**Tracked running gear for 6 t carried machines**

**Who and why**
- Builders of drill rigs, small excavators and crushers need a running base to put under their own machines.
- The product is a hydraulic undercarriage with two steel tracks, sold without engine, pump or deck.

**Load and travel**
- Carries 6,000 kg moving and 7,000 kg standing.
- Climbs a 60% grade laden and stays parked there when supply pressure fails.
- Travels at 3 km/h or more on the level, and turns on the spot.
- Mean ground pressure, laden: 65 kPa at most.

**Size and mass**
- Width 2,200 mm, length 2,750 mm and height 680 mm at most, over everything.
- Clearance of at least 400 mm under the middle 700 mm of its width.
- Own mass 1,750 kg at most.

**Fits to**
- Carried machine's supply: 55 L/min a side at 220 bar, with peaks to 290 bar.
- Line connections between the tracks: G1/2 working, G1/4 drain and control.
- Buyer's deck: level steel faces that can be drilled or welded.
- Rubber road pads: four M12 bolts per shoe, 300 x 44 mm apart.

**Use**
- Mud, gravel and loose stones.
- No daily lubrication.
- Track slack is taken up from outside with hand tools, with nothing dismantled.

**Making and cost**
- 150 a year, built to order.
- Works cost aim: 8,000 euros.
- Maker: a small chassis shop that welds and machines.
- Its press brake can fold a channel only if one leg stays under 200 mm.
- Special tooling must pay for itself at this volume.

# The design

**What the ground and the grade ask**

I allow 1,575 kg for the undercarriage, so the laden machine weighs 7,575 kg, or 74 kN. A 60% grade is 31 degrees: 74 × sin 31° = 38 kN, plus about 6 kN of rolling resistance. On a stone, one bottom roller may carry half the machine, 37 kN. Standing, the crossbeams carry 68.7 kN.

About 1,610 mm of each track lies flat. With 400 mm shoes the pressure is 74 / (2 × 0.4 × 1.61) = 57 kPa. Shoes of 350 mm would give 66 kPa and miss the limit. At a 1,600 mm gauge, 400 mm shoes make the machine 2,000 mm wide.

**Getting 400 mm under the belly**

Straight crossbeams level with the side beams' tops, at 412 mm, would have their undersides at 292 mm. So I raise three 150 x 120 x 6 tubes on sloping legs. Their tops, which take the deck, are at 572 mm and their undersides at 452 mm. With the standing load shared by three and placed mid-span, each sees 22.9 kN × 1.6 m / 4 = 9.2 kN m, about 77 MPa.

The legs' upper faces fall at 48 degrees. A slack chain then lies down on the side beam with its shoes at 473 mm, while the leg under their inner edge is at about 463 mm.

**A side beam that houses its rollers**

A closed box above the rollers would need machined pads and separate shaft supports. An inverted U, 270 wide and 300 deep in 8 mm plate, holds each roller at both ends and covers the tensioner. The cost aim settles it: the laser cuts the rollers' bolt holes with the S355 walls, and no pads need milling.

The brake limit shapes the section. The inner wall is folded only 167 mm deep, and a flat skirt is butt-welded below it. Ribs and thick bulkheads stand where loads enter or the walls need tying. Plate half as thick again everywhere would take the frame from about 420 to 630 kg, and the machine to 1,785 kg, over the limit.

**Pull at the sprocket**

A separate motor and gearbox would fill the space between the tracks. I buy a complete travel drive that lies inside the shoe width: a 42 cm³ two-speed piston motor, spring-applied brake and 48.8:1 planetary reducer. At 220 bar it gives 147 N m × 48.8 × 0.88 = 6,300 N m. On the 207.9 mm pitch radius that is 30.3 kN a track, 60.6 kN together, against the 44 kN needed. The 8,330 N m peak gives 40 kN a track. The chain's middle plane lies midway between the two hub bearings, so they share this pull equally.

The fast range has 0.56 of the torque, or 34 kN, so the full grade needs the slow range at about 2 km/h.

The sprocket has 19 teeth and takes a bush in every second gap. As 19 is odd, each gap works only every second turn.

**A chain that can be bent, closed and shod**

Each track has 39 links of 135 mm pitch. The 22 mm pins see 40,000 / (2 × 380) = 53 MPa in shear. Pins and bushes are case-hardened. At 23,400 link forgings and 11,700 shoes a year, I expect dies to pay. Forging asks for 5 degrees of draft, and 2.5 mm of stock on each link's rail and shoe seat. The shoes get mud slots and the four pad holes. One headed pin closes each loop.

**Keeping the chain tight, and letting it give**

A screw adjuster would stand in mud under the full idler load. Instead, a grease cylinder pushes the idler's yoke forward, and its valve is reached through a slot in the outer wall. Letting the idler back by 70 mm frees 140 mm of chain, more than one pitch.

Driving astern, both runs pull on the idler: 2 × 30.3 = 60.6 kN. Two nested springs are preloaded to 61.2 kN, so the idler just holds at rated pull if the springs are true to their nominal rate. At the 80 kN peak it gives 34 of its 50 mm. At the stop the springs push with 89.4 kN, which puts 363 bar on the 56 mm plunger; seal and valve are rated at 400 bar.

**Wheels without a grease round**

Five bottom rollers a side turn on bronze bushes in oil, behind floating face seals. Under 37 kN the 40 mm axle carries 18.5 kN × 80 mm, about 235 MPa, in 42CrMo4. Each roller is two forged, turned and welded halves, because the oil chamber is wider than the bush seats. The idler has the same kind of bearing on a 50 mm axle.

The carrier rollers hold about 0.4 kN of chain each, and up to 40 × sin 5.6° = 4 kN more when the upper run pulls astern at its peak. There, greased 6205 bearings behind lip seals serve the cost aim better than face seals.

Sprockets and idlers number 300 a year each, so they are sand-cast in alloy steel, milled, and hardened where the chain runs.

**Hoses out of the chain's way**

Each drive has two DN12 working hoses, a drain and a control line. They pass a slot in the rear bulkhead and a window in the inner wall, both edged with rubber, and end at a port plate on the rear crossbeam. The buyer connects from above, so a deck needs an opening there.

Left bare between window and port plate, a hose under pressure could be torn by a stone and spray oil at someone. So a trough of 5 mm plate, closed in front and behind, hangs under them from four posts on the rear legs, held by M12 bolts. Its underside is at 411 mm in the middle, and its ends stay 15 mm off the side beams to let mud out. A small roof welded to each rear leg keeps off what falls from the track. With the trough off, each hose can be changed singly.

**Order of building and service**

1. Weld each side frame in a jig with dummy axles.
2. Weld the three arches between the side frames, then the port plate, the hose roofs and the guard's posts, which a finished trough holds in place. Then machine the drives' seats.
3. Fill and test the bottom rollers on the bench, put them in from below and bolt them through the walls. Fit the carrier rollers.
4. Fit drives from outside, then sprockets.
5. Compress each spring pack in a press and pin its nut. Slide in the pack, then the idler, and screw in the grease valve through the slot.
6. Lay on the chain, close it, connect hoses, bolt on their guard and pump in grease.

A bottom roller comes out with two bolts once the machine is jacked up and the chain is slack.

**Check against the brief**

- 6,000 kg moving: not shown yet; the stress in the stiffened nose described below must be worked out, then tested.
- 7,000 kg standing: met in the tubes, at 77 MPa if the three share it equally and 232 MPa if one takes it all; S355 yields at 355 MPa. I estimate 100 MPa in the knee welds, to be tested.
- 60% grade: met for pull, 60.6 kN against 44 kN, in the slow range only. Parking needs 81 N m of brake torque at each motor; to be tested.
- Speed: met, 48 rpm × 9.5 links × 135 mm = 3.7 km/h, against 3 km/h.
- Turning on the spot: the drives are independent and reversible; to be tested on soft ground, but only after the nose's sum, as turning pushes the idler sideways.
- Ground pressure: met, 57 of 65 kPa.
- Width: met, 2,000 of 2,200 mm. Length: met, about 2,490 mm, or 2,530 mm with a worn chain, of 2,750 mm. Height: met, about 600 of 680 mm.
- Clearance: met, 452 mm under the beams and 411 mm under the hose guard in the middle 700 mm, where 400 mm is asked.
- Mass: a first estimate gave 1,350 kg; the pieces add up to about 1,575 kg, with 25 kg for the hose guard; the nose's doublers are under 1 kg each. That is 175 kg below the 1,750 kg limit. To be weighed.
- Supply: met, pull and speed are reckoned at 220 bar and 55 L/min, and the line fittings are rated at 400 bar for the 290 bar peaks.
- Connections: met, G1/2 and G1/4 at the port plate.
- Deck faces: the 6 mm tube tops can be drilled or welded; their level after welding is to be measured.
- Pad holes: met, four of 13 mm, 300 x 44 mm apart.
- Lubrication and adjustment: met in layout; seal life to be tested, as is the running gear in mud, gravel and loose stones.
- Brake limit: met, with a 167 mm leg, under 200 mm.
- Tooling at 150 a year: dies go only to the chain and rollers. Not costed; whether they pay has to be worked out before release.
- Cost: not costed, so the 8,000 euro aim is open until prices and shop hours are added up. Plate frame, bought drives and simple carrier rollers serve it.

There are three weak spots, all still open. The bare nose is highly stressed: with 30 kN sideways on the idler I estimate 310 MPa beside the opening in its top and 390 MPa at its very edge, against a 355 MPa yield. So the model has an 8 mm doubler under the root of this opening, and 70 x 50 x 6 angles that close each side of the nose to a box. The stress with them has to be worked out with a margin against yield, and the doubler thickened if that is lacking. The spring preload exceeds the rated astern pull by only 1%, which spring tolerances can use up; a higher one must be found within the 400 bar of seal and valve. The chain's top is 28 mm above the deck faces, so a deck wider than 1,200 mm needs packing up; the buyer must be asked for its width.

To the buyer: the model that follows has the stiffened nose, but the missing stress sum holds up its release.

design.py (build123d, millimetres) builds the pieces and their assembly, and ends with product, the parts list, where each made piece names the folder of its shop programs. Part 1 of 3:

FILE: design.py
"""Hydraulic steel-track undercarriage, 6 t class. x across, y forward from the sprockets to the idlers, z up."""
import functools
import math

from build123d import *


# ---- Layout. An _S size is measured outward from the middle of a track.
GAUGE = 1600
CENTRES = 1979  # sprocket to idler, with the track tensioned
SPROCKET_Z, IDLER_Z = 268, 282
ROLLER_YS = [325 + 335 * n for n in range(5)]
CARRIER_YS, CARRIER_Z = [725, 1335], 470
SIDES = {"right": 1, "left": -1}
PRESS, BUSH_PRESS = 0.07, 0.085  # interference of the chain's pins and bushes, ground to IT6 in H7
RELIEF_W, RELIEF_DEEP = 2, 0.4  # undercut at a shoulder
HOLD_D = 6.6  # holes by which wide pieces are screwed to the mill's table
CLEAR = {8: 8.4, 12: 13.5, 14: 15.5, 16: 17.5}  # clearance holes
TAP_DRILL = {8: 6.8, 12: 10.2, 16: 14}
SHIM = (25, 35, 1)  # DIN 988; chosen from 0.5 to 1.5 to suit the welded frame
WASHERS = {12: (13, 24, 2.5), 14: (15, 28, 2.5), 16: (17, 30, 3)}  # ISO 7089: bore, outside, thickness
HEXAGONS = {12: (18, 7.5), 16: (24, 10)}  # ISO 4017: across flats, height
SPRING_PINS = {6: (1.2, 1.3, 0.72), 8: (1.5, 1.8, 0.96)}  # ISO 8752: wall, taper, slot

# ---- Chain: x along a link from its bush, y toward the rail, z across
PITCH, LINKS = 135, 39
RAIL, SHOE_SEAT = 38, 30  # above and below the pins
LINK_S, LINK_HALF, LINK_GAP = 45.5, 15, 2  # parting plane of a link, its reach to each side, gap between lapped ends
BUSH_BOSS_R, PIN_BOSS_R = 27, 24
LINK_NECK, LINK_HEEL, RAIL_LAP = 29, 18, 2  # from a pin: the thick middle, the shoe seat, the rail's end
LINK_RAMP, LINK_WAIST, LINK_STEP = 48, 9, 1  # the offset between the two ends
HINGE, STOP_LAP = (-14, 43), 2  # how far two links bend, back and inward; the stop's face reaches past the lip that it catches
FORGE_DRAFT, LINK_STOCK = 5, 2.5
WINDOW_W, WINDOW_H, WINDOW_R, WINDOW_FLOOR = 22, 35, 2, -17  # for the shoe nuts
BOLT_ROWS = [(45.5, 40), (89.5, 51)]  # along the link, and to each side
SHOE_BOLT_D, SHOE_BOLT_L, SHOE_HOLE = 12, 35, 12.5
NUT_W, NUT_H = 18, 12
PIN_D, PIN_L, PIN_CHAMFER = 22, 126, 1.5
BUSH_D, BUSH_BORE, BUSH_L = 35, 22.4, 92.4
CHAIN_SEAL_D, CHAIN_SEAL_SEAT, CHAIN_SEAL_L = 31, 4, 5.2  # the bush squeezes it to 4.3
MASTER_HEAD_D, MASTER_HEAD_H = 28, 4
SHOE_W, SHOE_T = 400, 6
GROUSER_PITCH, GROUSER_H, GROUSER_ROOT, GROUSER_TIP = 48, 16, 12, 7
LIP_ANGLE, LIP_GAP = 40, 1.5  # the lip curls round the pin, under the next shoe
MUD_SLOTS, MUD_SLOT_W = (36, 56), 18
PAD_HOLE_S, PAD_HOLE_D = 150, 13  # for bolt-on rubber pads
NOTCH_S, NOTCH_W, NOTCH_FROM, NOTCH_R = 36, 20, 129, 7
PIN_LINE_Z = SHOE_SEAT + SHOE_T + GROUSER_H

# ---- Sprocket: a bush sits in every second gap
TEETH, SPROCKET_TIP_R, SPROCKET_W = 19, 220, 32
SPROCKET_R = PITCH / 2 / math.sin(math.radians(360 / TEETH))
GAP_R, GAP_FLANK = 18.5, 28  # root radius and flank angle of a tooth gap
SPROCKET_RIM_R, SPROCKET_WEB_R, CAST_DRAFT = 170, 160, 1.5
HUB_PILOT_D, HUB_BOLT_R, HUB_BOLTS, DRIVE_BOLT_D = 230, 130, 12, 14  # sprocket flange of a 6 t travel drive

# ---- Side frame
BEAM_W, BEAM_T, BEAM_BEND_R = 270, 8, 18
BEAM_REAR, BEAM_FRONT, BEAM_TOP, BEAM_BOTTOM = 248, 2055, 412, 112
WALL_S = BEAM_W / 2 - BEAM_T
SKIRT_TOP = 245  # the brake can't close so deep a U: the inner wall's lower half is butt-welded on
NOSE_L, NOSE_RISE = 220, 45
SLOT_Y, SLOT_L, SLOT_H = 1800, 190, 42
IDLER_WAY_Y, IDLER_WAY_W, IDLER_WAY_R = 1700, 134, 60
HOSE_WINDOW_Y, HOSE_WINDOW_Z, HOSE_WINDOW_L, HOSE_WINDOW_H, HOSE_WINDOW_R = 452, 314, 64, 86, 15  # in the inner wall, ahead of the rear leg
BULKHEAD_T, BULKHEAD_LIP, BULKHEAD_R = 20, 4, 10
ARCH_W, ARCH_H = 132, 45  # in the bulkhead's lower edge, for a chain that a stone lifts
TENON_W, TENON_RISE, TENON_PLAY = 20, 132, 0.4  # two set the drive plate on the bulkhead
HOSE_SLOT_S, HOSE_SLOT_W, HOSE_SLOT_H = -107, 36, 160
TRIM_T, TRIM_LIP = 2, 1.5  # rubber edging of both hose openings
DRIVE_PLATE_S, DRIVE_PLATE_T, DRIVE_PLATE_R = -68, 20, 148
DRIVE_SEAT_D, DRIVE_SEAT_DEEP = 250, 2  # faced on the welded frame
DRIVE_BACK_S = DRIVE_PLATE_S + DRIVE_SEAT_DEEP - DRIVE_PLATE_T
DRIVE_PILOT_D, DRIVE_BOLT_R, DRIVE_BOLTS = 180, 110, 12  # frame flange of a 6 t travel drive
HOLDS, SPROCKET_HOLD_R, IDLER_HOLDS, IDLER_HOLD_R = 3, 178, 8, 120
DRIVE_HOLDS = [(x, y) for x in (90, 200) for y in (-120, 120)]
GUARD_T, GUARD_S = 8, -180
GUARD_L = BEAM_REAR - BULKHEAD_T
RIB_Y, RIB_H, RIB_CORNER, RIB_HOLE = 490, 175, 22, 110
WEB_T, WEB_TOE, WEB_ARCH, WEB_HOLE = 10, 24, 55, 80
SPRING_WALL_T, SPRING_WALL_HOLE, LIGHT_HOLE, LIGHT_HOLE_AT = 25, 70, 50, 72
SPRING_WALL_LOBE_R, SPRING_WALL_BLEND = 90, 25  # backs the whole spring block and carries the recoil round the hole
NOSE_RIB_Y, NOSE_RIB_H, NOSE_RIB_HOLE = 1580, 245, 157  # ties both walls at the front leg; the springs pass through it
DOUBLER_Y, DOUBLER_L = 1650, 170  # under the root of the idler's way, between the upper guides
GUIDE_W, GUIDE_H, GUIDE_PLAY = 50, 10, 1
ANGLE_H, ANGLE_T = 70, 6  # the upper guides are 70 x 50 x 6 angles, which close each side of the nose to a box
GUIDE_L = BEAM_FRONT - NOSE_RIB_Y - BEAM_T
SADDLE_W, SADDLE_H, SADDLE_T, SADDLE_FOOT = 90, 50, 10, 8
BRACKET_T, BRACKET_FOOT_W, BRACKET_TOP_W, BRACKET_FOOT_Z, BRACKET_TOP_Z = 8, 145, 105, 374, 502

# ---- Crossbeams and legs
CROSS_W, CROSS_H, CROSS_T, CROSS_R = 150, 120, 6, 12
CROSS_TOP, CROSS_PITCH = 572, 650
SEAM_RISE, SEAM_W, SEAM_DEEP = 25, 5, 0.2  # the tube's scarfed weld
KNEE_X, KNEE_UNDER_X, LEG_T = 500, 450, 6
LEG_TOP_ANGLE, LEG_BOTTOM_ANGLE = 48, 42  # a slack chain lies on the side beam before its shoes reach a leg
KNEE_T, KNEE_LAP, KNEE_TOE, KNEE_TOE_H, KNEE_BLEND = 6, 105, 165, 48, 60
HAUNCH_Z, HAUNCH_X = 460, 717
EYE_X, EYE_D, EYE_T, EYE_L, EYE_HOLE = 510, 42.4, 3.2, 170, 42.6  # a pipe through each knee, for a lifting bar
DIAPHRAGM_H, DIAPHRAGM_T, DIAPHRAGM_R, DIAPHRAGM_HOLE, DIAPHRAGM_PLAY = 114, 6, 8, 60, 0.2  # in each mitred end of a crossbeam
CROSS_YS = [BEAM_REAR + KNEE_T + CROSS_W / 2 + CROSS_PITCH * n for n in range(3)]
CROSS_Z = CROSS_TOP - CROSS_H / 2
MITRE = math.degrees(math.atan2(KNEE_X - KNEE_UNDER_X, CROSS_H))
DIAPHRAGM_X = (KNEE_X + KNEE_UNDER_X - DIAPHRAGM_T / math.cos(math.radians(MITRE))) / 2
INNER_WALL_X = (GAUGE - BEAM_W) / 2
LEG_TOP_L = (INNER_WALL_X - KNEE_X) / math.cos(math.radians(LEG_TOP_ANGLE))
LEG_BOTTOM_L = (INNER_WALL_X - KNEE_UNDER_X) / math.cos(math.radians(LEG_BOTTOM_ANGLE))

# ---- Hoses and their port plate, a shelf on the rear crossbeam's front face
PORT_PLATE_W, PORT_PLATE_L, PORT_PLATE_T, PORT_PLATE_R, PORT_X = 110, 180, 8, 10, 28
# thread (ISO 228 G1/2 and G1/4), its pitch and stud length (ISO 1179), hexagon, hose, bore, ferrule length; places on the port plate, in the wall's window and on the drive
HOSES = {"Working": dict(thread=20.96, pitch=1.814, stud=14, hexagon=27, hose=20, bore=12, ferrule=60, along=24, stack=11.5, rise=23, s=-128),
         "Pilot": dict(thread=13.16, pitch=1.337, stud=12, hexagon=19, hose=13, bore=6, ferrule=42, along=65, stack=30, rise=51, s=-150)}
BULKHEAD_THREAD_L, FITTING_HEX_H, ELBOW_DROP, ELBOW_REACH = 32, 8, 35, 34

# ---- Hose guard: a trough bolted to posts on the rear arch's knees, and a roof on each knee. Corners and posts are (x, z) on the right
TROUGH_T, TROUGH_W, TROUGH_Z, TROUGH_FLAT_X, TROUGH_ANGLE, TROUGH_SLOPE_L, TROUGH_BEND_R = 5, 210, 411, 386, 33, 311, 6
TROUGH_FRONT = [(649, 430), (465, 485), (450, 525)]  # stays below the knees' eyes
TROUGH_REAR = [(649, 261), (446, 444)]  # stays 8 below the crossbeam and its legs
POSTS, POST_D, POST_L, POST_BOLT_D, POST_BOLT_L, POST_TAP_L, POST_DRILL_L = [(600, 418), (430, 505)], 25, 180, 12, 30, 26, 32
ROOF_X, ROOF_Z, ROOF_ANGLE, ROOF_L, ROOF_W = 495, 483, 20, 162, 176
KNEE_FACE_Y = CROSS_YS[0] + CROSS_W / 2 + KNEE_T
TROUGH_Y = KNEE_FACE_Y + POST_L

# ---- Hubs of the bottom rollers and idlers. Side thrust goes from the shell through a bush's flange to the nose of a cover.
# axle, seat and flange of the bushes, and the place of the seals' running faces
ROLLER_HUB, IDLER_HUB = dict(axle=40, seat=50, flange=62, face=73), dict(axle=50, seat=60, flange=70, face=81)
AXLE_FIT, END_PLAY = 0.04, 0.5
OIL_CHAMBER_R, OIL_CHAMBER_S, BRONZE_FROM, BEARING_FLANGE_T = 36, 18, 23, 4  # 120 cm3 in a roller, 90 in an idler
BEARING_PRESS, BEARING_PLAY = 0.09, 0.14  # pressing it in closes the bore by 0.08
OIL_GROOVE_W, OIL_GROOVE_DEEP = 4, 1.2
FACE_SEAL_BORE, FACE_SEAL_D, FACE_SEAL_L, SEAL_FLOAT = 64, 78, 10, 2  # an iron ring, and the free room behind it
TORUS_CORD, TORUS_ROOM, TORUS_AT = 6.5, 5.2, 6.5  # its rubber ring is squeezed 20% between two ramps
SEAL_R, SEAL_RAMP, SEAL_LIP, SEAL_LIP_L, SEAL_LEAD, SEAL_GAP = 42, 10, 0.3, 1.6, 0.4, 2  # seat of a floating face seal: a ramp behind a retaining lip
SEAL_ROOM = FACE_SEAL_L + SEAL_FLOAT
COVER_D, COVER_NOSE_D = 94, 62
O_RING_CORD, O_RING_GROOVE, O_RING_DEEP, O_RING_OUT = 2.5, 3.5, 2, 6
OIL_PLUG_D, OIL_PLUG_L, OIL_PLUG_PITCH = 10, 8, 1  # DIN 906 taper plug

# ---- Bottom rollers
ROLLER_R, ROLLER_FLANGE_R, ROLLER_WAIST_R = 60, 72, 46
ROLLER_Z = PIN_LINE_Z + RAIL + ROLLER_R
TREAD_FROM, TREAD_TO, FLANGE_TO = 28, 62.5, ROLLER_HUB["face"] - SEAL_GAP / 2
ROLLER_TREAD_S = 32  # the waist leaves room for the recoil spring above it
REGISTER_D, REGISTER_L, REGISTER_FIT, WELD_ROOT_R, WELD_S = 78, 4, 0.04, 40.5, 4  # the spigot centres the halves and backs their weld
FILLER_S = 12
ROLLER_AXLE_S, COVER_TO_S, COVER_CUP_S, COVER_NECK_D = WALL_S - 0.2, WALL_S - 1, 90, 54  # the bolts draw the walls in on the axle
COVER_PIN_D, COVER_PIN_L, COVER_PIN_S = 8, 50, 95
ROLLER_BOLT_D, ROLLER_BOLT_L, ROLLER_TAP_L, ROLLER_DRILL_L = 16, 30, 22, 26

# ---- Carrier rollers
CARRIER_R, CARRIER_FLANGE_R, CARRIER_FLANGE_S, CARRIER_S, CARRIER_BORE = 40, 49, 22, 66, 44
BALL_BORE, BALL_D, BALL_W, BALL_S = 25, 52, 15, 40  # 6205
CARRIER_SHOULDER_D, CARRIER_AXLE_S, SLEEVE_TO = 31, BEAM_W / 2 - 0.5, BEAM_W / 2 - SHIM[2]
BALL_SEAT_S = BALL_S - 0.1  # the shell's shoulders stand closer than the axle's, so the bolts don't load the balls
CARRIER_BOLT_D, CARRIER_BOLT_L, CARRIER_TAP_L, CARRIER_DRILL_L = 12, 30, 26, 32
LIP_SEAL_D, LIP_SEAL_W, LIP_SEAL_S = 35, 7, 65

# ---- Idler, yoke and tensioner
IDLER_R, IDLER_FLANGE_R, IDLER_FLANGE_S, IDLER_RIM_S, IDLER_RIM_R, IDLER_WEB, IDLER_HUB_R, IDLER_BLEND = 163, 179, 22, 59, 150, 12, 49, 8
IDLER_HUB_S = IDLER_HUB["face"] - SEAL_GAP / 2
OIL_WAY_R, OIL_HOLE_D, OIL_HOLE_S = 14, 5, 20  # filler and vent pass the axle's pins on the side that the load compresses
ARM_T, ARM_BACK, ARM_NOSE, ARM_S = 20, 198, 55, 105
GUIDE_RISE = BEAM_TOP - BEAM_T - ANGLE_H - IDLER_Z
ARM_H = 2 * (GUIDE_RISE - GUIDE_PLAY)
YOKE_CHAMFER = 7  # on arms and base, clears the 6 mm fillet welds between guides and walls
AXLE_PIN_D, AXLE_PIN_L = 8, 80
YOKE_H, YOKE_T, YOKE_SCREW_D, YOKE_SCREW_L, YOKE_SCREW_RISES, YOKE_TAP_L = 100, 40, 8, 50, (-38, -18, 18, 38), 14
CYLINDER_D, CYLINDER_L, CYLINDER_HEAD, CYLINDER_SPIGOT_D, CYLINDER_SPIGOT_L, CYLINDER_WELD = 85, 185, 25, 40, 5, 10
BOSS_W, BOSS_L, BOSS_FACE_S, BOSS_WAY_S = 30, 72, 93, 72
VALVE_D, VALVE_THREAD_L, VALVE_PORT_L, VALVE_HEX_H, VALVE_AHEAD, GREASE_WAY_D = 16, 16, 25, 14, 55, 6
VALVE_WINDOW_H, VALVE_WINDOW_RUN = 56, 55
GREASE_PLUG_D, GREASE_PLUG_L, FINE_PITCH = 12, 10, 1.5  # DIN 906 taper plug
GREASE_WAY_Z, CROSS_WAY_L, CYLINDER_WAY_D = YOKE_T / 2, 129, 20
ROD_D, ROD_L, ROD_SHANK_D, ROD_TAIL_D, ROD_PITCH, ROD_THREAD_L, ROD_END = 56, 165, 45, 36, 3, 50, 43
BORE_D = 56.2  # the plunger runs in the guide ring, clear of the steel
WIPER_D, WIPER_W, WIPER_IN = 64, 5, 3
ROD_SEAL_D, ROD_SEAL_W, ROD_SEAL_IN = 71, 10, 14
GUIDE_RING_D, GUIDE_RING_W, GUIDE_RING_IN = 61, 20, 30
ADJUST, RECOIL = 70, 50  # as drawn the chain is taut; the rod keeps 35 more for its wear. Bushes that ride over packed teeth take 47 of the recoil
# Two springs of opposite hand, one inside the other, 563 N/mm: 61.2 kN fitted and 89.4 recoiled. Astern, both runs pull with 60.6 kN rated and 80 peak
SPRING_D, SPRING_WIRE, SPRING_COILS, SPRING_L, SPRING_FREE = 150, 30, 11, 520, 623
INNER_SPRING_D, INNER_SPRING_WIRE, INNER_SPRING_COILS, INNER_SPRING_FREE = 85, 17, 21, 632
SEAT_T, SEAT_SPIGOT_D, SEAT_SPIGOT_L, BLOCK_T, BLOCK_PILOT_D = 16, 88, 8, 12, SPRING_WALL_HOLE - 1
INNER_SPRING_L = SPRING_L - 2 * SEAT_SPIGOT_L
ROD_NUT_W, ROD_NUT_H, CROWN_D, CROWN_H, CROWN_SLOT = 55, 29, 49, 38, 7  # DIN 935
CROSS_PIN_D, CROSS_PIN_L, CROSS_PIN_BACK = 6, 50, 34
YOKE_Y = CENTRES - ARM_BACK - YOKE_T
ROD_TIP_Y = YOKE_Y - CYLINDER_HEAD - ADJUST
SEAT_Y = ROD_TIP_Y - ROD_L
BLOCK_Y = SEAT_Y - SEAT_T - SPRING_L - BLOCK_T
ROD_STOP = ROD_L + SEAT_T + SPRING_L - SEAT_SPIGOT_L - RECOIL  # from the rod's tip to the shoulder that ends the recoil
ROD_NUT = ROD_TIP_Y - BLOCK_Y + SPRING_WALL_T
ROD_ALL = ROD_NUT + ROD_END

# ---- Travel drive, bought: z outward along its axis. Only cover and valve block can be seen
DRUM_D, COVER_S, DRIVE_COVER_T, RING_FROM = 228, 160, 12, 46
HUB_FLANGE_D, HUB_FLANGE_T, SPINDLE_FLANGE_D, MOTOR_END_S = 286, 20, 246, -92
HUB_BEARING_BORE, HUB_BEARING_D, HUB_BEARING_W, HUB_BEARING_SS = 130, 180, 24, (-28, 4)
HUB_SEAL_S, HUB_SEAL_L, HUB_SEAL_D, HUB_SEAL_BORE = -42, 11, 186, 160
BLOCK_HALF_X, BLOCK_HALF_Y, VALVE_BLOCK_S, PORT_S = 55, 62, -165, -135
COVER_SCREWS, COVER_SCREW_R, DRIVE_PLUG_R = 12, 106, 76
MODULE, RING_TEETH = 2, 95
SUNS, STAGE_SS, PLANET_PINS, NEEDLE = (13, 19), ((122, 142), (58, 100)), (26, 36), 3
PLANETS = [(RING_TEETH - sun) // 2 for sun in SUNS]
ORBITS = [MODULE * (sun + planet) / 2 for sun, planet in zip(SUNS, PLANETS)]
PISTONS, PISTON_D, PISTON_R, PISTON_L, SWASH, SWASH_S = 9, 18, 31, 54, 16.5, -2  # 42 cm3 a turn
BARREL_D, BARREL_SS, MOTOR_SHAFT_D, MOTOR_ROOM_D = 90, (-86, -28), 20, 104
BRAKE_D, BRAKE_S, BRAKE_SPRINGS, BRAKE_SPRING_R = 136, -62, 8, 58
CARRIER_RATIO = -RING_TEETH / SUNS[1]
MOTOR_RATIO = CARRIER_RATIO - (1 - CARRIER_RATIO) * RING_TEETH / SUNS[0]  # -48.8

WAYS = (1, -1)
UP = (Align.CENTER, Align.CENTER, Align.MIN)
DOWN = (Align.CENTER, Align.CENTER, Align.MAX)


def polar(radius, angle, centre=(0, 0)):
    return centre[0] + radius * math.cos(math.radians(angle)), centre[1] + radius * math.sin(math.radians(angle))


def touch(point, centre, radius, hand):
    """The angle at which a line from the point touches the circle."""
    return math.degrees(math.atan2(point[1] - centre[1], point[0] - centre[0]) + hand * math.acos(radius / math.dist(point, centre)))


def both_ends(half):
    """A profile (radius, z) for z >= 0, with its mirror image before it."""
    return [(r, -z) for r, z in reversed(half)] + half


def half_section(outside, inside=None):
    """The section of a turned piece, between two profiles (radius, z) that both run up its axis."""
    inside = inside or [(0, outside[0][1]), (0, outside[-1][1])]
    with BuildSketch(Plane.XZ) as section:
        Polygon(*outside, *reversed(inside), align=None)
    return section.sketch


def relief(d, shoulder, way):
    """The undercut in a seat of that diameter, beside its shoulder; way is the side on which the seat lies."""
    with BuildPart() as cut:
        with BuildSketch(Plane.XY.offset(shoulder)):
            Circle(d / 2 + RELIEF_DEEP)
            Circle(d / 2 - RELIEF_DEEP, mode=Mode.SUBTRACT)
        extrude(amount=way * RELIEF_W)
    return cut.part


# ================================================================ Track

def link_end(centre, radius, way):
    """One end of a link with the middle that it shares; way is 1 for the bush end and -1 for the pin end."""
    top, bottom = RAIL + LINK_STOCK, -SHOE_SEAT - LINK_STOCK
    nose, heel, far = (centre - way * RAIL_LAP, top), (centre + way * LINK_HEEL, bottom), centre + way * (PITCH - LINK_NECK)
    upper, lower = (polar(radius, touch(p, (centre, 0), radius, hand), (centre, 0)) for p, hand in ((nose, way), (heel, -way)))
    with BuildSketch() as end:
        with BuildLine():
            Polyline(upper, nose, (far, top), (far, bottom), heel, lower)
            ThreePointArc(lower, (centre - way * radius, 0), upper)
        make_face()
    return end.sketch


def make_link_forging():
    with BuildPart() as forging:
        extrude(link_end(0, BUSH_BOSS_R, 1), amount=LINK_HALF, dir=(0, 0, -1), taper=FORGE_DRAFT)
        extrude(link_end(PITCH, PIN_BOSS_R, -1), amount=LINK_HALF, dir=(0, 0, 1), taper=FORGE_DRAFT)
        with BuildSketch(Plane.XZ):  # the offset: each end steps aside for its neighbour
            for way, x in ((1, 0), (-1, PITCH)):
                corners = [(-PITCH, -LINK_GAP / 2), (LINK_NECK, -LINK_GAP / 2), (LINK_NECK + LINK_STEP, LINK_WAIST), (LINK_NECK + LINK_RAMP, LINK_HALF), (LINK_NECK + LINK_RAMP, PITCH), (-PITCH, PITCH)]
                Polygon(*[(x + way * u, way * z) for u, z in corners], align=None)
        extrude(amount=PITCH, both=True, mode=Mode.SUBTRACT)
        with BuildSketch(Plane.XY.offset(-LINK_GAP / 2)):  # bent back, the chain stops with the lip of the shoe before lying flat on this lug
            toe, root = (polar(radius, LIP_ANGLE - 90 - HINGE[0]) for radius in (SHOE_SEAT - STOP_LAP, SHOE_SEAT + SHOE_T + 2 * STOP_LAP))
            Polygon(toe, root, (root[0], 0), align=None)
        extrude(amount=LINK_WAIST, taper=FORGE_DRAFT)
    return forging.part


@functools.cache
def make_right_link():
    with BuildPart() as link:
        add(make_link_forging())
        split(bisect_by=Plane.XZ.offset(-RAIL), keep=Keep.TOP)
        split(bisect_by=Plane.XZ.offset(SHOE_SEAT), keep=Keep.BOTTOM)
        with BuildSketch():
            Circle(BUSH_D / 2)
            with Locations((PITCH, 0)):
                Circle(PIN_D / 2)
            with Locations(*[(x, WINDOW_FLOOR + WINDOW_H / 2) for x, _ in BOLT_ROWS]):
                RectangleRounded(WINDOW_W, WINDOW_H, WINDOW_R)
        extrude(amount=LINK_HALF, both=True, mode=Mode.SUBTRACT)
        with Locations((PITCH, 0, 0)):
            Cylinder(CHAIN_SEAL_D / 2, LINK_GAP / 2 + CHAIN_SEAL_SEAT, align=UP, mode=Mode.SUBTRACT)
        with BuildSketch(Plane.XZ.offset(SHOE_SEAT)):
            with Locations(*[(x, s - LINK_S) for x, s in BOLT_ROWS]):
                Circle(SHOE_HOLE / 2)
        extrude(amount=-SHOE_SEAT, mode=Mode.SUBTRACT)
    return link.part


def make_left_link():
    with BuildPart() as link:
        add(mirror(make_right_link(), about=Plane.XY, mode=Mode.PRIVATE))
    return link.part


PIN_OUTSIDE = both_ends([((PIN_D + PRESS) / 2, PIN_L / 2 - 2 * PIN_CHAMFER), (PIN_D / 2 - PIN_CHAMFER / 2, PIN_L / 2)])
MASTER_HEAD_S = LINK_S + LINK_HALF
MASTER_OUTSIDE = [*PIN_OUTSIDE[:2], ((PIN_D + PRESS) / 2, MASTER_HEAD_S), (MASTER_HEAD_D / 2, MASTER_HEAD_S),
                  (MASTER_HEAD_D / 2, MASTER_HEAD_S + MASTER_HEAD_H - 1), (MASTER_HEAD_D / 2 - 1, MASTER_HEAD_S + MASTER_HEAD_H)]
BUSH_OUTSIDE = both_ends([((BUSH_D + BUSH_PRESS) / 2, BUSH_L / 2 - 1.5), (BUSH_D / 2 - 0.5, BUSH_L / 2)])
BUSH_INSIDE = both_ends([(BUSH_BORE / 2, BUSH_L / 2 - 0.5), (BUSH_BORE / 2 + 0.5, BUSH_L / 2)])


def make_track_pin():
    with BuildPart() as pin:
        revolve(half_section(PIN_OUTSIDE), axis=Axis.Z)
    return pin.part


def make_master_pin():
    with BuildPart() as pin:
        revolve(half_section(MASTER_OUTSIDE), axis=Axis.Z)
        add(relief(PIN_D, MASTER_HEAD_S, -1), mode=Mode.SUBTRACT)
    return pin.part


def make_track_bush():
    with BuildPart() as bush:
        revolve(half_section(BUSH_OUTSIDE, BUSH_INSIDE), axis=Axis.Z)
    return bush.part


def make_chain_seal():
    with BuildPart() as seal:
        with BuildSketch():
            Circle(CHAIN_SEAL_D / 2)
            Circle(BUSH_BORE / 2 + 1, mode=Mode.SUBTRACT)
        extrude(amount=-CHAIN_SEAL_L)
    return seal.part


SHOE_UNDER = -SHOE_SEAT - SHOE_T
GROUSER_XS = [PITCH / 2 + n * GROUSER_PITCH for n in (-1, 0, 1)]


def shoe_back():
    """The shoe's face toward the links, from its trailing edge to the tip of its lip."""
    clear, edge, pin = SHOE_SEAT + SHOE_T + LIP_GAP, GROUSER_XS[0] - GROUSER_ROOT / 2, (PITCH, 0)
    tail, seat = (edge, -math.sqrt(clear**2 - edge**2)), (math.sqrt(clear**2 - SHOE_SEAT**2), -SHOE_SEAT)
    with BuildLine() as back:
        RadiusArc(tail, seat, -clear)
        Line(seat, (PITCH, -SHOE_SEAT))
        CenterArc(pin, SHOE_SEAT, -90, LIP_ANGLE)
        Line(polar(SHOE_SEAT, LIP_ANGLE - 90, pin), polar(SHOE_SEAT + SHOE_T, LIP_ANGLE - 90, pin))
    return back.line, tail, polar(SHOE_SEAT + SHOE_T, LIP_ANGLE - 90, pin)


def make_shoe_forging():
    back, tail, lip = shoe_back()
    tip = SHOE_UNDER - GROUSER_H
    grousers = [p for x in GROUSER_XS for p in ((x - GROUSER_ROOT / 2, SHOE_UNDER), (x - GROUSER_TIP / 2, tip), (x + GROUSER_TIP / 2, tip), (x + GROUSER_ROOT / 2, SHOE_UNDER))]
    lean = SHOE_W / 2 + tip * math.tan(math.radians(FORGE_DRAFT))
    with BuildPart() as forging:
        with BuildSketch() as section:
            with BuildLine():
                add(back)
                Polyline(tail, *grousers[1:], (PITCH, SHOE_UNDER))
                CenterArc((PITCH, 0), SHOE_SEAT + SHOE_T, -90, LIP_ANGLE)
            make_face()
            fillet([v for v in section.vertices() if abs(v.Y - SHOE_UNDER) < 0.01 and v.X < PITCH - 1], 3)
            fillet(section.vertices().group_by(Axis.Y)[0], 1.5)
        extrude(amount=SHOE_W / 2, both=True)
        rise = SHOE_SEAT * math.tan(math.radians(FORGE_DRAFT)) * math.cos(math.radians(LIP_ANGLE))
        with BuildSketch(Plane.YZ):
            Polygon((0, SHOE_W / 2 + rise), (tip, lean + rise), (tip, -lean - rise), (0, -SHOE_W / 2 - rise), align=None)
        extrude(amount=2 * PITCH, mode=Mode.INTERSECT)
    return forging.part


def make_shoe():
    with BuildPart() as shoe:
        add(make_shoe_forging())
        with BuildSketch(Plane.XZ):
            for (x, s), slot in zip(BOLT_ROWS, MUD_SLOTS):
                with Locations((x, 0)):
                    SlotOverall(slot, MUD_SLOT_W, rotation=90)
                with Locations((x, s), (x, -s)):
                    Circle(SHOE_HOLE / 2)
                with Locations((x, PAD_HOLE_S), (x, -PAD_HOLE_S)):
                    Circle(PAD_HOLE_D / 2)
            with Locations((NOTCH_FROM, NOTCH_S), (NOTCH_FROM, -NOTCH_S)):  # room for the next pair of links
                RectangleRounded(PITCH, NOTCH_W, NOTCH_R, align=(Align.MIN, Align.CENTER))
        extrude(amount=PITCH, mode=Mode.SUBTRACT)
    return shoe.part


def make_shoe_nut():
    with BuildPart() as nut:
        Box(NUT_W, NUT_W, NUT_H, align=UP)
        Hole(SHOE_BOLT_D / 2)
    return nut.part


def sprocket_outline():
    """Teeth round the pitch circle, with a gap on -x."""
    seat = SPROCKET_R + GAP_R - BUSH_D / 2 - 0.1
    foot = polar(GAP_R, 90 + GAP_FLANK, (seat, 0))
    along = foot[0] * math.cos(math.radians(GAP_FLANK)) + foot[1] * math.sin(math.radians(GAP_FLANK))
    tip = polar(math.sqrt(along**2 + SPROCKET_TIP_R**2 - math.hypot(*foot) ** 2) - along, GAP_FLANK, foot)
    with BuildSketch() as outline:
        with BuildLine():
            for n in range(TEETH):
                at = [Vector(p).rotate(Axis.Z, 180 + 360 * n / TEETH) for p in ((tip[0], -tip[1]), (foot[0], -foot[1]), (seat - GAP_R, 0), foot, tip)]
                Line(at[0], at[1])
                ThreePointArc(*at[1:4])
                Polyline(at[3], at[4], at[0].rotate(Axis.Z, 360 / TEETH))
        make_face()
    return outline.sketch


def make_sprocket_rim():
    with BuildPart() as rim:
        for way in (1, -1):
            extrude(sprocket_outline(), amount=SPROCKET_W / 2, dir=(0, 0, way), taper=CAST_DRAFT)
        Cone(SPROCKET_RIM_R, SPROCKET_WEB_R, SPROCKET_W / 2, align=DOWN, mode=Mode.SUBTRACT)
        Hole(HUB_BOLT_R)
    return rim.part


def make_sprocket():
    with BuildPart() as sprocket:
        add(make_sprocket_rim())
        Cylinder(HUB_BOLT_R + 1, SPROCKET_W / 2, align=UP)
        Hole(HUB_PILOT_D / 2)
        with PolarLocations(HUB_BOLT_R, HUB_BOLTS):
            Hole(CLEAR[DRIVE_BOLT_D] / 2)
        with PolarLocations(SPROCKET_HOLD_R, HOLDS):
            Hole(HOLD_D / 2)
    return sprocket.part


# ================================================================ Frame

def wall_outline(top):
    """A wall of a side beam up to that height, with the rollers' bolt holes; x forward, from the beam's top rear corner."""
    length, bottom = BEAM_FRONT - BEAM_REAR, BEAM_BOTTOM - BEAM_TOP
    with BuildSketch() as outline:
        Polygon((0, bottom), (length - NOSE_L, bottom), (length, bottom + NOSE_RISE), (length, top - BEAM_TOP), (0, top - BEAM_TOP), align=None)
        with Locations(*[(y - BEAM_REAR, ROLLER_Z - BEAM_TOP) for y in ROLLER_YS]):
            Circle(CLEAR[ROLLER_BOLT_D] / 2, mode=Mode.SUBTRACT)
    return outline.sketch


def make_right_beam():
    """An inverted U; the origin is the middle of its top at the rear end."""
    length, depth = BEAM_FRONT - BEAM_REAR, BEAM_TOP - BEAM_BOTTOM
    with BuildPart() as beam:
        with BuildSketch(Plane.XZ):
            with Locations((0, -depth)):
                RectangleRounded(BEAM_W, 2 * depth, BEAM_BEND_R + BEAM_T)
                RectangleRounded(2 * WALL_S, 2 * (depth - BEAM_T), BEAM_BEND_R, mode=Mode.SUBTRACT)
            with Locations((0, SKIRT_TOP - BEAM_TOP)):
                Rectangle(BEAM_W, 2 * depth, align=(Align.MAX, Align.MAX), mode=Mode.SUBTRACT)
        extrude(amount=-length)
        extrude(Plane.YZ * wall_outline(BEAM_TOP + BEAM_T), amount=BEAM_W, both=True, mode=Mode.INTERSECT)
        with BuildSketch(Plane.YZ):  # the grease valve is reached through the outer wall
            with Locations((SLOT_Y - BEAM_REAR, IDLER_Z - BEAM_TOP)):
                RectangleRounded(SLOT_L, SLOT_H, SLOT_H / 3)
        extrude(amount=BEAM_W, mode=Mode.SUBTRACT)
        with BuildSketch(Plane.YZ):
            with Locations((HOSE_WINDOW_Y - BEAM_REAR, HOSE_WINDOW_Z - BEAM_TOP)):
                RectangleRounded(HOSE_WINDOW_L, HOSE_WINDOW_H, HOSE_WINDOW_R)
        extrude(amount=-BEAM_W, mode=Mode.SUBTRACT)
        with BuildSketch():
            with Locations((0, IDLER_WAY_Y - BEAM_REAR)):
                RectangleRounded(IDLER_WAY_W, length, IDLER_WAY_R, align=(Align.CENTER, Align.MIN))
        extrude(amount=-BEAM_T, mode=Mode.SUBTRACT)
    return beam.part


def make_beam_skirt():
    with BuildPart() as skirt:
        extrude(wall_outline(SKIRT_TOP), amount=BEAM_T)
    return skirt.part


def make_left_beam():
    with BuildPart() as beam:
        add(mirror(make_right_beam(), about=Plane.YZ, mode=Mode.PRIVATE))
    return beam.part


def make_rear_bulkhead():
    """Closes the beam and the guard; x outward, y up from the sprocket's axis."""
    guard, top, outer = DRIVE_PLATE_R + GUARD_T, BEAM_TOP + BULKHEAD_LIP - SPROCKET_Z, BEAM_W / 2 + BULKHEAD_LIP
    with BuildPart() as plate:
        with BuildSketch() as outline:
            Polygon((GUARD_S, -guard), (outer, -guard), (outer, top), (DRIVE_PLATE_S + BULKHEAD_R, top), (DRIVE_PLATE_S, guard), (GUARD_S, guard), align=None)
            fillet(outline.vertices().group_by(Axis.X)[-1].sort_by(Axis.Y)[-1], BULKHEAD_R)
            with Locations((HOSE_SLOT_S, 0)):
                RectangleRounded(HOSE_SLOT_W, HOSE_SLOT_H, HOSE_WINDOW_R, mode=Mode.SUBTRACT)
            with Locations((0, -guard)):
                RectangleRounded(ARCH_W, 2 * ARCH_H, BULKHEAD_R, mode=Mode.SUBTRACT)
            with Locations(*[(DRIVE_BACK_S + DRIVE_PLATE_T / 2, way * TENON_RISE) for way in WAYS]):
                Rectangle(DRIVE_PLATE_T + TENON_PLAY, TENON_W + TENON_PLAY, mode=Mode.SUBTRACT)
        extrude(amount=BULKHEAD_T)
    return plate.part


def d_outline(radius):
    with BuildSketch() as outline:
        Circle(radius)
        Rectangle(GUARD_L, 2 * radius, align=(Align.MIN, Align.CENTER))
    return outline.sketch


def drive_plate_outline():
    with BuildSketch() as outline:
        add(d_outline(DRIVE_PLATE_R))
        with Locations(*[(GUARD_L, way * TENON_RISE) for way in WAYS]):
            Rectangle(BULKHEAD_T - 2, TENON_W, align=(Align.MIN, Align.CENTER))
        chamfer(outline.vertices().group_by(Axis.X)[-1], 2)
    return outline.sketch


def make_drive_plate():
    """The drive's seat is at z = 0."""
    with BuildPart() as plate:
        extrude(Pos(0, 0, DRIVE_SEAT_DEEP) * drive_plate_outline(), amount=-DRIVE_PLATE_T)
        Cylinder(DRIVE_SEAT_D / 2, DRIVE_SEAT_DEEP, align=UP, mode=Mode.SUBTRACT)
        Hole(DRIVE_PILOT_D / 2)
        with PolarLocations(DRIVE_BOLT_R, DRIVE_BOLTS):
            Hole(CLEAR[DRIVE_BOLT_D] / 2)
        with Locations(*DRIVE_HOLDS):
            Hole(HOLD_D / 2)
    return plate.part


def make_motor_guard():
    with BuildPart() as guard:
        extrude(d_outline(DRIVE_PLATE_R + GUARD_T), amount=GUARD_S - DRIVE_PLATE_S)
        extrude(d_outline(DRIVE_PLATE_R), amount=GUARD_S - DRIVE_PLATE_S, mode=Mode.SUBTRACT)
    return guard.part


def rib_outline(height=RIB_H):
    """Fits inside the beam, clear of its bends; the origin is on the tensioner's axis."""
    top = BEAM_TOP - BEAM_T - IDLER_Z
    with BuildSketch() as outline:
        with Locations((0, top)):
            Rectangle(2 * WALL_S, height, align=(Align.CENTER, Align.MAX))
        chamfer(outline.vertices().group_by(Axis.Y)[-1], RIB_CORNER)
    return outline.sketch


def make_beam_rib():
    with BuildPart() as rib:
        extrude(rib_outline(), amount=BEAM_T)
        with Locations((0, BEAM_TOP - BEAM_T - IDLER_Z - RIB_H / 2)):
            Hole(RIB_HOLE / 2)
    return rib.part


def make_drive_web():
    """In line with the drive plate, arched over the first roller; x forward from the bulkhead, y up from the roller's axis."""
    length, top, arch = RIB_Y - BEAM_REAR, BEAM_TOP - BEAM_T - ROLLER_Z, WEB_ARCH
    foot = SPROCKET_Z - DRIVE_PLATE_R - ROLLER_Z
    with BuildPart() as web:
        with BuildSketch():
            Polygon((0, foot), (WEB_TOE, foot), (WEB_TOE, arch - WEB_TOE), (2 * WEB_TOE, arch), (length, top - RIB_H), (length, top), (0, top), align=None)
        extrude(amount=WEB_T)
        with Locations((length - WEB_HOLE, top - RIB_H / 2)):
            Hole(WEB_HOLE / 2)
    return web.part


def make_spring_bulkhead():
    with BuildPart() as plate:
        with BuildSketch() as outline:
            add(rib_outline())
            Circle(SPRING_WALL_LOBE_R)
            fillet(outline.vertices().sort_by_distance((0, 0, 0))[:2], SPRING_WALL_BLEND)
        extrude(amount=SPRING_WALL_T)
        Hole(SPRING_WALL_HOLE / 2)
        with Locations(*[(way * LIGHT_HOLE_AT, LIGHT_HOLE_AT) for way in WAYS]):
            Hole(LIGHT_HOLE / 2)
    return plate.part


def make_nose_rib():
    with BuildPart() as rib:
        extrude(rib_outline(NOSE_RIB_H), amount=BEAM_T)
        Hole(NOSE_RIB_HOLE / 2)
    return rib.part


def make_nose_doubler():
    with BuildPart() as plate:
        with BuildSketch():
            Rectangle(2 * (WALL_S - GUIDE_W), DOUBLER_L, align=(Align.CENTER, Align.MIN))
            with Locations((0, IDLER_WAY_Y - DOUBLER_Y)):
                RectangleRounded(IDLER_WAY_W, 2 * DOUBLER_L, IDLER_WAY_R, align=(Align.CENTER, Align.MIN), mode=Mode.SUBTRACT)
        extrude(amount=BEAM_T)
    return plate.part


def make_upper_guide():
    with BuildPart() as angle:
        with BuildSketch(Plane.XZ):
            Rectangle(GUIDE_W, ANGLE_T, align=Align.MIN)
            Rectangle(ANGLE_T, ANGLE_H, align=Align.MIN)
        extrude(amount=GUIDE_L / 2, both=True)
    return angle.part


def make_idler_guide():
    with BuildPart() as bar:
        Box(GUIDE_W, GUIDE_L, GUIDE_H)
    return bar.part


def make_roller_saddle():
    with BuildPart() as saddle:
        with BuildSketch() as outline:
            with Locations((0, SADDLE_FOOT)):
                Rectangle(SADDLE_W, SADDLE_H - SADDLE_FOOT, align=(Align.CENTER, Align.MIN))
            chamfer(outline.vertices().group_by(Axis.Y)[-1], SADDLE_T)
            Circle(COVER_NECK_D / 2 + 0.05, mode=Mode.SUBTRACT)
        extrude(amount=SADDLE_T)
    return saddle.part


def make_carrier_bracket():
    top, foot = BRACKET_TOP_Z - CARRIER_Z, BRACKET_FOOT_Z - CARRIER_Z
    with BuildPart() as bracket:
        with BuildSketch() as outline:
            Polygon((-BRACKET_FOOT_W / 2, foot), (BRACKET_FOOT_W / 2, foot), (BRACKET_TOP_W / 2, top), (-BRACKET_TOP_W / 2, top), align=None)
            fillet(outline.vertices().group_by(Axis.Y)[-1], BRACKET_T)
        extrude(amount=BRACKET_T)
        Hole(CLEAR[CARRIER_BOLT_D] / 2)
    return bracket.part


def make_crossbeam():
    with BuildPart() as tube:
        with BuildSketch(Plane.YZ):
            RectangleRounded(CROSS_W, CROSS_H, CROSS_R)
            RectangleRounded(CROSS_W - 2 * CROSS_T, CROSS_H - 2 * CROSS_T, CROSS_R - CROSS_T, mode=Mode.SUBTRACT)
        extrude(amount=KNEE_X, both=True)
        for way in WAYS:
            split(bisect_by=Plane((way * KNEE_X, 0, CROSS_H / 2), z_dir=(-way * CROSS_H, 0, KNEE_X - KNEE_UNDER_X)))
        with Locations((0, -CROSS_W / 2, SEAM_RISE)):
            Box(2 * KNEE_X, 2 * SEAM_DEEP, SEAM_W, mode=Mode.SUBTRACT)
    return tube.part


def make_knee_plate():
    """A leg's side: it laps the crossbeam, and its haunch sits on the side beam's corner. The origin is the top of the knee."""
    wall, top, bend = INNER_WALL_X - KNEE_X, BEAM_TOP - CROSS_TOP, BEAM_BEND_R + BEAM_T
    haunch = polar((CROSS_TOP - HAUNCH_Z) / math.sin(math.radians(LEG_TOP_ANGLE)), -LEG_TOP_ANGLE)
    mouth, under = (-KNEE_LAP, KNEE_TOE_H - CROSS_H), (KNEE_UNDER_X - KNEE_X, -CROSS_H)
    with BuildPart() as plate:
        with BuildSketch() as outline:
            with BuildLine():
                Polyline((wall + bend, top), (HAUNCH_X - KNEE_X, top), haunch, (0, 0), (-KNEE_LAP, 0), mouth, (-KNEE_TOE, -CROSS_H), under,
                         polar(LEG_BOTTOM_L, -LEG_BOTTOM_ANGLE, under), (wall, top - bend))
                RadiusArc((wall, top - bend), (wall + bend, top), bend)
            make_face()
            fillet([outline.vertices().sort_by_distance(corner)[0] for corner in (haunch, mouth, under)], KNEE_BLEND)
        extrude(amount=KNEE_T)
        with Locations((EYE_X - KNEE_X, -CROSS_H / 2)):
            Hole(EYE_HOLE / 2)
    return plate.part


def make_knee_diaphragm():
    """Flush with the crossbeam's mitre, it bears the top and bottom walls where they turn down into the leg."""
    with BuildPart() as plate:
        with BuildSketch():
            RectangleRounded(CROSS_W - 2 * CROSS_T - DIAPHRAGM_PLAY, DIAPHRAGM_H, DIAPHRAGM_R)
        extrude(amount=DIAPHRAGM_T)
        Hole(DIAPHRAGM_HOLE / 2)
    return plate.part


def make_knee_sleeve():
    with BuildPart() as sleeve:
        Cylinder(EYE_D / 2, EYE_L)
        Hole(EYE_D / 2 - EYE_T)
    return sleeve.part


def leg_plate(length, angle, face):
    """x runs down the leg's outer face, from the crossbeam's mitre to the side beam's wall."""
    with BuildPart() as plate:
        Box(3 * length, CROSS_W, LEG_T, align=(Align.CENTER, Align.CENTER, face))
        split(bisect_by=Plane.YZ.rotated((0, MITRE - angle, 0)))
        split(bisect_by=Plane((length, 0, 0), z_dir=Vector(-1, 0, 0).rotate(Axis.Y, -angle)))
    return plate.part


def make_leg_top():
    return leg_plate(LEG_TOP_L, LEG_TOP_ANGLE, Align.MAX)


def make_leg_bottom():
    return leg_plate(LEG_BOTTOM_L, LEG_BOTTOM_ANGLE, Align.MIN)


def make_port_plate():
    with BuildPart() as plate:
        with BuildSketch() as outline:
            Rectangle(PORT_PLATE_W, PORT_PLATE_L)
            fillet(outline.vertices().group_by(Axis.Y)[-1], PORT_PLATE_R)
        extrude(amount=PORT_PLATE_T)
        for hose in HOSES.values():  # G1/2 and G1/4 bulkhead fittings
            with GridLocations(2 * PORT_X, 2 * hose["along"], 2, 2):
                Hole(math.ceil(hose["thread"] + 0.5) / 2)
    return plate.part


def trough_line(rise=0):
    """The bend and the end of the trough's floor on the right, so far above its underside."""
    bend = TROUGH_FLAT_X, TROUGH_Z
    return [(bend[0] + rise * math.tan(math.radians(TROUGH_ANGLE / 2)), bend[1] + rise), polar(rise, 90 - TROUGH_ANGLE, polar(TROUGH_SLOPE_L, -TROUGH_ANGLE, bend))]


def trough_outline(upper):
    """From the floor's underside to the given upper corners; x from the machine's middle, y up from the ground."""
    half = [*trough_line(), *upper]
    with BuildSketch() as outline:
        Polygon(*half, *[(-x, z) for x, z in reversed(half)], align=None)
    return outline.sketch


def make_trough_floor():
    with BuildPart() as floor:
        with BuildSketch() as outline:
            add(trough_outline(trough_line(TROUGH_T)[::-1]))
            for rise in (0, TROUGH_T):
                x, z = trough_line(rise)[0]
                fillet([outline.vertices().sort_by_distance((way * x, z))[0] for way in WAYS], TROUGH_BEND_R + rise)
        extrude(amount=TROUGH_W)
    return floor.part


def make_trough_front():
    with BuildPart() as plate:
        extrude(trough_outline([trough_line(TROUGH_T)[1], *TROUGH_FRONT]), amount=TROUGH_T)
        with Locations(*[(way * x, z) for x, z in POSTS for way in WAYS]):
            Hole(CLEAR[POST_BOLT_D] / 2)
    return plate.part


def make_trough_rear():
    with BuildPart() as plate:
        extrude(trough_outline([trough_line(TROUGH_T)[1], *TROUGH_REAR]), amount=TROUGH_T)
    return plate.part


def make_guard_post():
    """z forward from the knee plate to the trough's front."""
    with BuildPart() as post:
        Cylinder(POST_D / 2, POST_L, align=UP)
        with Locations((0, 0, POST_L)):
            Cylinder(POST_BOLT_D / 2, POST_TAP_L, align=DOWN, mode=Mode.SUBTRACT)
            Cylinder(TAP_DRILL[POST_BOLT_D] / 2, POST_DRILL_L, align=DOWN, mode=Mode.SUBTRACT)
    return post.part


def make_hose_roof():
    with BuildPart() as roof:
        Box(ROOF_L, ROOF_W, TROUGH_T, align=(Align.MIN, Align.CENTER, Align.MAX))
    return roof.part


# ================================================================ Rollers and idler

SEAL_DEEP = SEAL_ROOM - SEAL_GAP / 2


def ramp_r(depth):
    return SEAL_R - (depth - SEAL_LIP_L) * math.tan(math.radians(SEAL_RAMP))


def seal_seat(hub, way):
    """Lead-in, lip and ramp, from the seat's mouth; way is 1 in a cover and -1 in a shell."""
    steps = [(SEAL_R - SEAL_LIP + SEAL_LEAD, 0), (SEAL_R - SEAL_LIP, SEAL_LEAD), (SEAL_R, SEAL_LIP_L), (ramp_r(SEAL_DEEP), SEAL_DEEP)]
    return [(r, hub["face"] + way * (SEAL_GAP / 2 + depth)) for r, depth in steps]


def thrust_s(hub):
    return hub["face"] - SEAL_ROOM


def shoulder_s(hub):
    return thrust_s(hub) - BEARING_FLANGE_T


def hub_inside(hub):
    """Oil chamber, bush seat and seal seat."""
    seat, shoulder = hub["seat"] / 2, shoulder_s(hub)
    return [(OIL_CHAMBER_R, OIL_CHAMBER_S), (seat, BRONZE_FROM), (seat, shoulder - 1), (seat + 1, shoulder), (ramp_r(SEAL_DEEP), shoulder), *reversed(seal_seat(hub, -1))]


def bronze_profiles(hub):
    seat, bore, shoulder, end = (hub["seat"] + BEARING_PRESS) / 2, (hub["axle"] + BEARING_PLAY) / 2, shoulder_s(hub), thrust_s(hub)
    return ([(seat - 0.5, BRONZE_FROM), (seat, BRONZE_FROM + 2), (seat, shoulder), (hub["flange"] / 2, shoulder), (hub["flange"] / 2, end)],
            [(bore + 1, BRONZE_FROM), (bore, BRONZE_FROM + 1), (bore, end - 0.5), (bore + 0.5, end)])


def cover_profiles(hub, back):
    """A cover as turned, from its thrust nose to the given back."""
    nose, rim, bore, end = thrust_s(hub) + END_PLAY / 2, hub["face"] + SEAL_GAP / 2, hub["axle"] / 2, back[-1][1]
    return ([(COVER_NOSE_D / 2 - 0.5, nose), (COVER_NOSE_D / 2, nose + 0.5), (COVER_NOSE_D / 2, rim), (COVER_D / 2 - 1, rim), (COVER_D / 2, rim + 1), *back],
            [(bore + 0.8, nose), (bore, nose + 2), (bore, end)])


def axle_outside(hub, end):
    radius = (hub["axle"] - AXLE_FIT) / 2
    return both_ends([(radius, end - 2), (radius - 2, end)])


ROLLER_OUTSIDE = [(WELD_ROOT_R, 0), (ROLLER_WAIST_R, WELD_S), (ROLLER_WAIST_R, TREAD_FROM - 8), (ROLLER_R, ROLLER_TREAD_S), (ROLLER_R, TREAD_TO), (ROLLER_FLANGE_R - 1, TREAD_TO + 2),
                  (ROLLER_FLANGE_R, TREAD_TO + 3), (ROLLER_FLANGE_R, FLANGE_TO - 1), (ROLLER_FLANGE_R - 1, FLANGE_TO)]
SPIGOT_R = (REGISTER_D - REGISTER_FIT) / 2
SOCKET_HALF = ROLLER_OUTSIDE, [(REGISTER_D / 2 + 0.6, 0), (REGISTER_D / 2, 0.6), (REGISTER_D / 2, REGISTER_L + 0.5), (OIL_CHAMBER_R, REGISTER_L + 0.5), *hub_inside(ROLLER_HUB)]
SPIGOT_HALF = [(SPIGOT_R - 0.5, -REGISTER_L), (SPIGOT_R, 0.5 - REGISTER_L), (SPIGOT_R, 0), *ROLLER_OUTSIDE], [(OIL_CHAMBER_R, -REGISTER_L), *hub_inside(ROLLER_HUB)]
COVER_BACK = [(COVER_D / 2, COVER_CUP_S - 2), (COVER_D / 2 - 2, COVER_CUP_S), (COVER_NECK_D / 2, COVER_CUP_S), (COVER_NECK_D / 2, COVER_TO_S - 2), (COVER_NECK_D / 2 - 4, COVER_TO_S)]
COLLAR_BACK = [(COVER_D / 2, ARM_S - 1), (COVER_D / 2 - 1, ARM_S)]
IDLER_AXLE_S = ARM_S + ARM_T - 1
OIL_WAY_L = IDLER_AXLE_S - OIL_HOLE_S + 3
COLLAR_PIN_R, COLLAR_PIN_D, COLLAR_PIN_L = 36, 6, 12  # keeps the idler's seal collar from turning


def make_roller_half():
    with BuildPart() as half:
        revolve(half_section(*SOCKET_HALF), axis=Axis.Z)
        with Locations(Plane.YZ * Pos(0, FILLER_S)):
            Cylinder(OIL_PLUG_D / 2, ROLLER_R, align=UP, mode=Mode.SUBTRACT)
    return half.part


def make_roller_spigot_half():
    with BuildPart() as half:
        revolve(half_section(*SPIGOT_HALF), axis=Axis.Z)
    return half.part


def flanged_bush(hub):
    """A groove along the bore and across the flange leads the oil to the thrust face and the seal."""
    with BuildPart() as bush:
        revolve(half_section(*bronze_profiles(hub)), axis=Axis.Z)
        with Locations((0, 0, thrust_s(hub))):
            Box(hub["axle"] / 2 + OIL_GROOVE_DEEP, OIL_GROOVE_W, thrust_s(hub), align=(Align.MIN, Align.CENTER, Align.MAX), mode=Mode.SUBTRACT)
            Box(COVER_D, OIL_GROOVE_W, OIL_GROOVE_DEEP, align=DOWN, mode=Mode.SUBTRACT)
    return bush.part


def make_bronze_bush():
    return flanged_bush(ROLLER_HUB)


def make_idler_bush():
    return flanged_bush(IDLER_HUB)

def seal_cover(hub, back):
    seat = seal_seat(hub, 1)
    with BuildPart() as cover:
        revolve(half_section(*cover_profiles(hub, back)), axis=Axis.Z)
        revolve(half_section(seat, [(COVER_NOSE_D / 2, seat[0][1]), (COVER_NOSE_D / 2, seat[-1][1])]), axis=Axis.Z, mode=Mode.SUBTRACT)
    return cover.part


def make_roller_cover():
    with BuildPart() as cover:
        add(seal_cover(ROLLER_HUB, COVER_BACK))
        with Locations(Plane.YZ * Pos(0, COVER_PIN_S)):
            Hole(COVER_PIN_D / 2)
    return cover.part


def make_idler_collar():
    with BuildPart() as collar:
        add(seal_cover(IDLER_HUB, COLLAR_BACK))
        with Locations((-COLLAR_PIN_R, 0, ARM_S)):
            Hole(COLLAR_PIN_D / 2, COLLAR_PIN_L / 2 + 1)
    return collar.part


def grooved_axle(hub, end):
    """Plain between its two O-ring grooves, where it is bent most."""
    with BuildPart() as axle:
        revolve(half_section(axle_outside(hub, end)), axis=Axis.Z)
        with BuildSketch(Plane.XZ):
            with Locations(*[(hub["axle"] / 2 - O_RING_DEEP, way * (hub["face"] + O_RING_OUT)) for way in WAYS]):
                Rectangle(2 * O_RING_DEEP, O_RING_GROOVE, align=(Align.MIN, Align.CENTER))
        revolve(axis=Axis.Z, mode=Mode.SUBTRACT)
    return axle.part


def make_roller_axle():
    with BuildPart() as axle:
        add(grooved_axle(ROLLER_HUB, ROLLER_AXLE_S))
        with Locations(Plane.XY.offset(ROLLER_AXLE_S), Plane.YX.offset(ROLLER_AXLE_S)):
            Cylinder(ROLLER_BOLT_D / 2, ROLLER_TAP_L, align=DOWN, mode=Mode.SUBTRACT)
            Cylinder(TAP_DRILL[ROLLER_BOLT_D] / 2, ROLLER_DRILL_L, align=DOWN, mode=Mode.SUBTRACT)
        with Locations(*[Plane.YZ * Pos(0, way * COVER_PIN_S) for way in WAYS]):
            Hole(COVER_PIN_D / 2)
    return axle.part


def make_idler_axle():
    """The closed idler is filled through one end while the other lets the air out."""
    with BuildPart() as axle:
        add(grooved_axle(IDLER_HUB, IDLER_AXLE_S))
        with Locations(*[Plane((OIL_WAY_R, 0, way * IDLER_AXLE_S), z_dir=(0, 0, way)) for way in WAYS]):
            Cylinder(OIL_PLUG_D / 2, OIL_PLUG_L + 3, align=DOWN, mode=Mode.SUBTRACT)
            Cylinder((OIL_PLUG_D - OIL_PLUG_PITCH) / 2, OIL_WAY_L, align=DOWN, mode=Mode.SUBTRACT)
        with Locations(*[Plane.YZ.offset(OIL_WAY_R) * Pos(0, way * OIL_HOLE_S) for way in WAYS]):
            Cylinder(OIL_HOLE_D / 2, OIL_WAY_R, align=UP, mode=Mode.SUBTRACT)
        with Locations(*[Plane.XZ * Pos(0, way * (ARM_S + ARM_T / 2)) for way in WAYS]):
            Hole(AXLE_PIN_D / 2)
    return axle.part


def make_face_seal_half():
    """One of a matched pair of lapped iron rings; it floats on its torus. The running face is at z = 0."""
    rim, bore = FACE_SEAL_D / 2, FACE_SEAL_BORE / 2
    ramp = [(ramp_r(z - SEAL_GAP / 2) - TORUS_ROOM, z) for z in (2.5, FACE_SEAL_L)]
    with BuildPart() as seal:
        revolve(half_section([(rim, 0), (rim, 2), *ramp], [(rim - 2.5, 0), (bore, 1), (bore, FACE_SEAL_L)]), axis=Axis.Z)
    return seal.part


def make_seal_torus():
    """Drawn free: the ramps squeeze it, and it presses the lapped faces together."""
    with BuildPart() as torus:
        with Locations((0, 0, TORUS_AT)):
            Torus(ramp_r(TORUS_AT - SEAL_GAP / 2) - TORUS_ROOM / 2, TORUS_CORD / 2)
    return torus.part


IDLER_HALF = [(IDLER_FLANGE_R, 0), (IDLER_FLANGE_R - 1, IDLER_FLANGE_S), (IDLER_FLANGE_R - 1 - TREAD_FROM + IDLER_FLANGE_S, TREAD_FROM), (IDLER_R, TREAD_FROM), (IDLER_R, IDLER_RIM_S), (IDLER_RIM_R + 3, IDLER_RIM_S), (IDLER_RIM_R, IDLER_WEB), (IDLER_RIM_R - 10, IDLER_WEB / 2),
              (IDLER_HUB_R + 12, IDLER_WEB / 2), (IDLER_HUB_R + 2, IDLER_WEB), (IDLER_HUB_R, IDLER_HUB_S)]


def idler_section(half, inside=None):
    """Both halves, with the web blended into rim and hub."""
    with BuildSketch() as section:
        add(Plane.XZ.to_local_coords(half_section(both_ends(half[1:])[:len(half) - 1] + half, inside)))
        fillet([v for v in section.vertices() if abs(v.Y) < IDLER_WEB + 1 and IDLER_HUB_R < v.X < IDLER_R], IDLER_BLEND)
    return Plane.XZ * section.sketch


def make_idler():
    with BuildPart() as idler:
        revolve(idler_section(IDLER_HALF, both_ends(hub_inside(IDLER_HUB))), axis=Axis.Z)
        with PolarLocations(IDLER_HOLD_R, IDLER_HOLDS):
            Hole(HOLD_D / 2)
    return idler.part


CARRIER_OUTSIDE = both_ends([(CARRIER_FLANGE_R, CARRIER_FLANGE_S), (CARRIER_R, TREAD_FROM), (CARRIER_R, CARRIER_S - 1.5), (CARRIER_R - 1.5, CARRIER_S)])
BALL_SEAT_R = (BALL_D - 0.012) / 2  # M7, for an outer ring that turns
CARRIER_INSIDE = both_ends([(CARRIER_BORE / 2, BALL_SEAT_S), (BALL_SEAT_R, BALL_SEAT_S), (BALL_SEAT_R, CARRIER_S - 1), (BALL_D / 2 + 0.5, CARRIER_S)])
CARRIER_AXLE_OUTSIDE = both_ends([(CARRIER_SHOULDER_D / 2, BALL_S), (BALL_BORE / 2, BALL_S), (BALL_BORE / 2, CARRIER_AXLE_S - 1), (BALL_BORE / 2 - 1, CARRIER_AXLE_S)])
SLEEVE_FROM = BALL_S + BALL_W
SLEEVE_OUTSIDE = [(CARRIER_SHOULDER_D / 2, SLEEVE_FROM), (LIP_SEAL_D / 2, SLEEVE_FROM + 3), (LIP_SEAL_D / 2, SLEEVE_TO - 0.5), (LIP_SEAL_D / 2 - 0.5, SLEEVE_TO)]
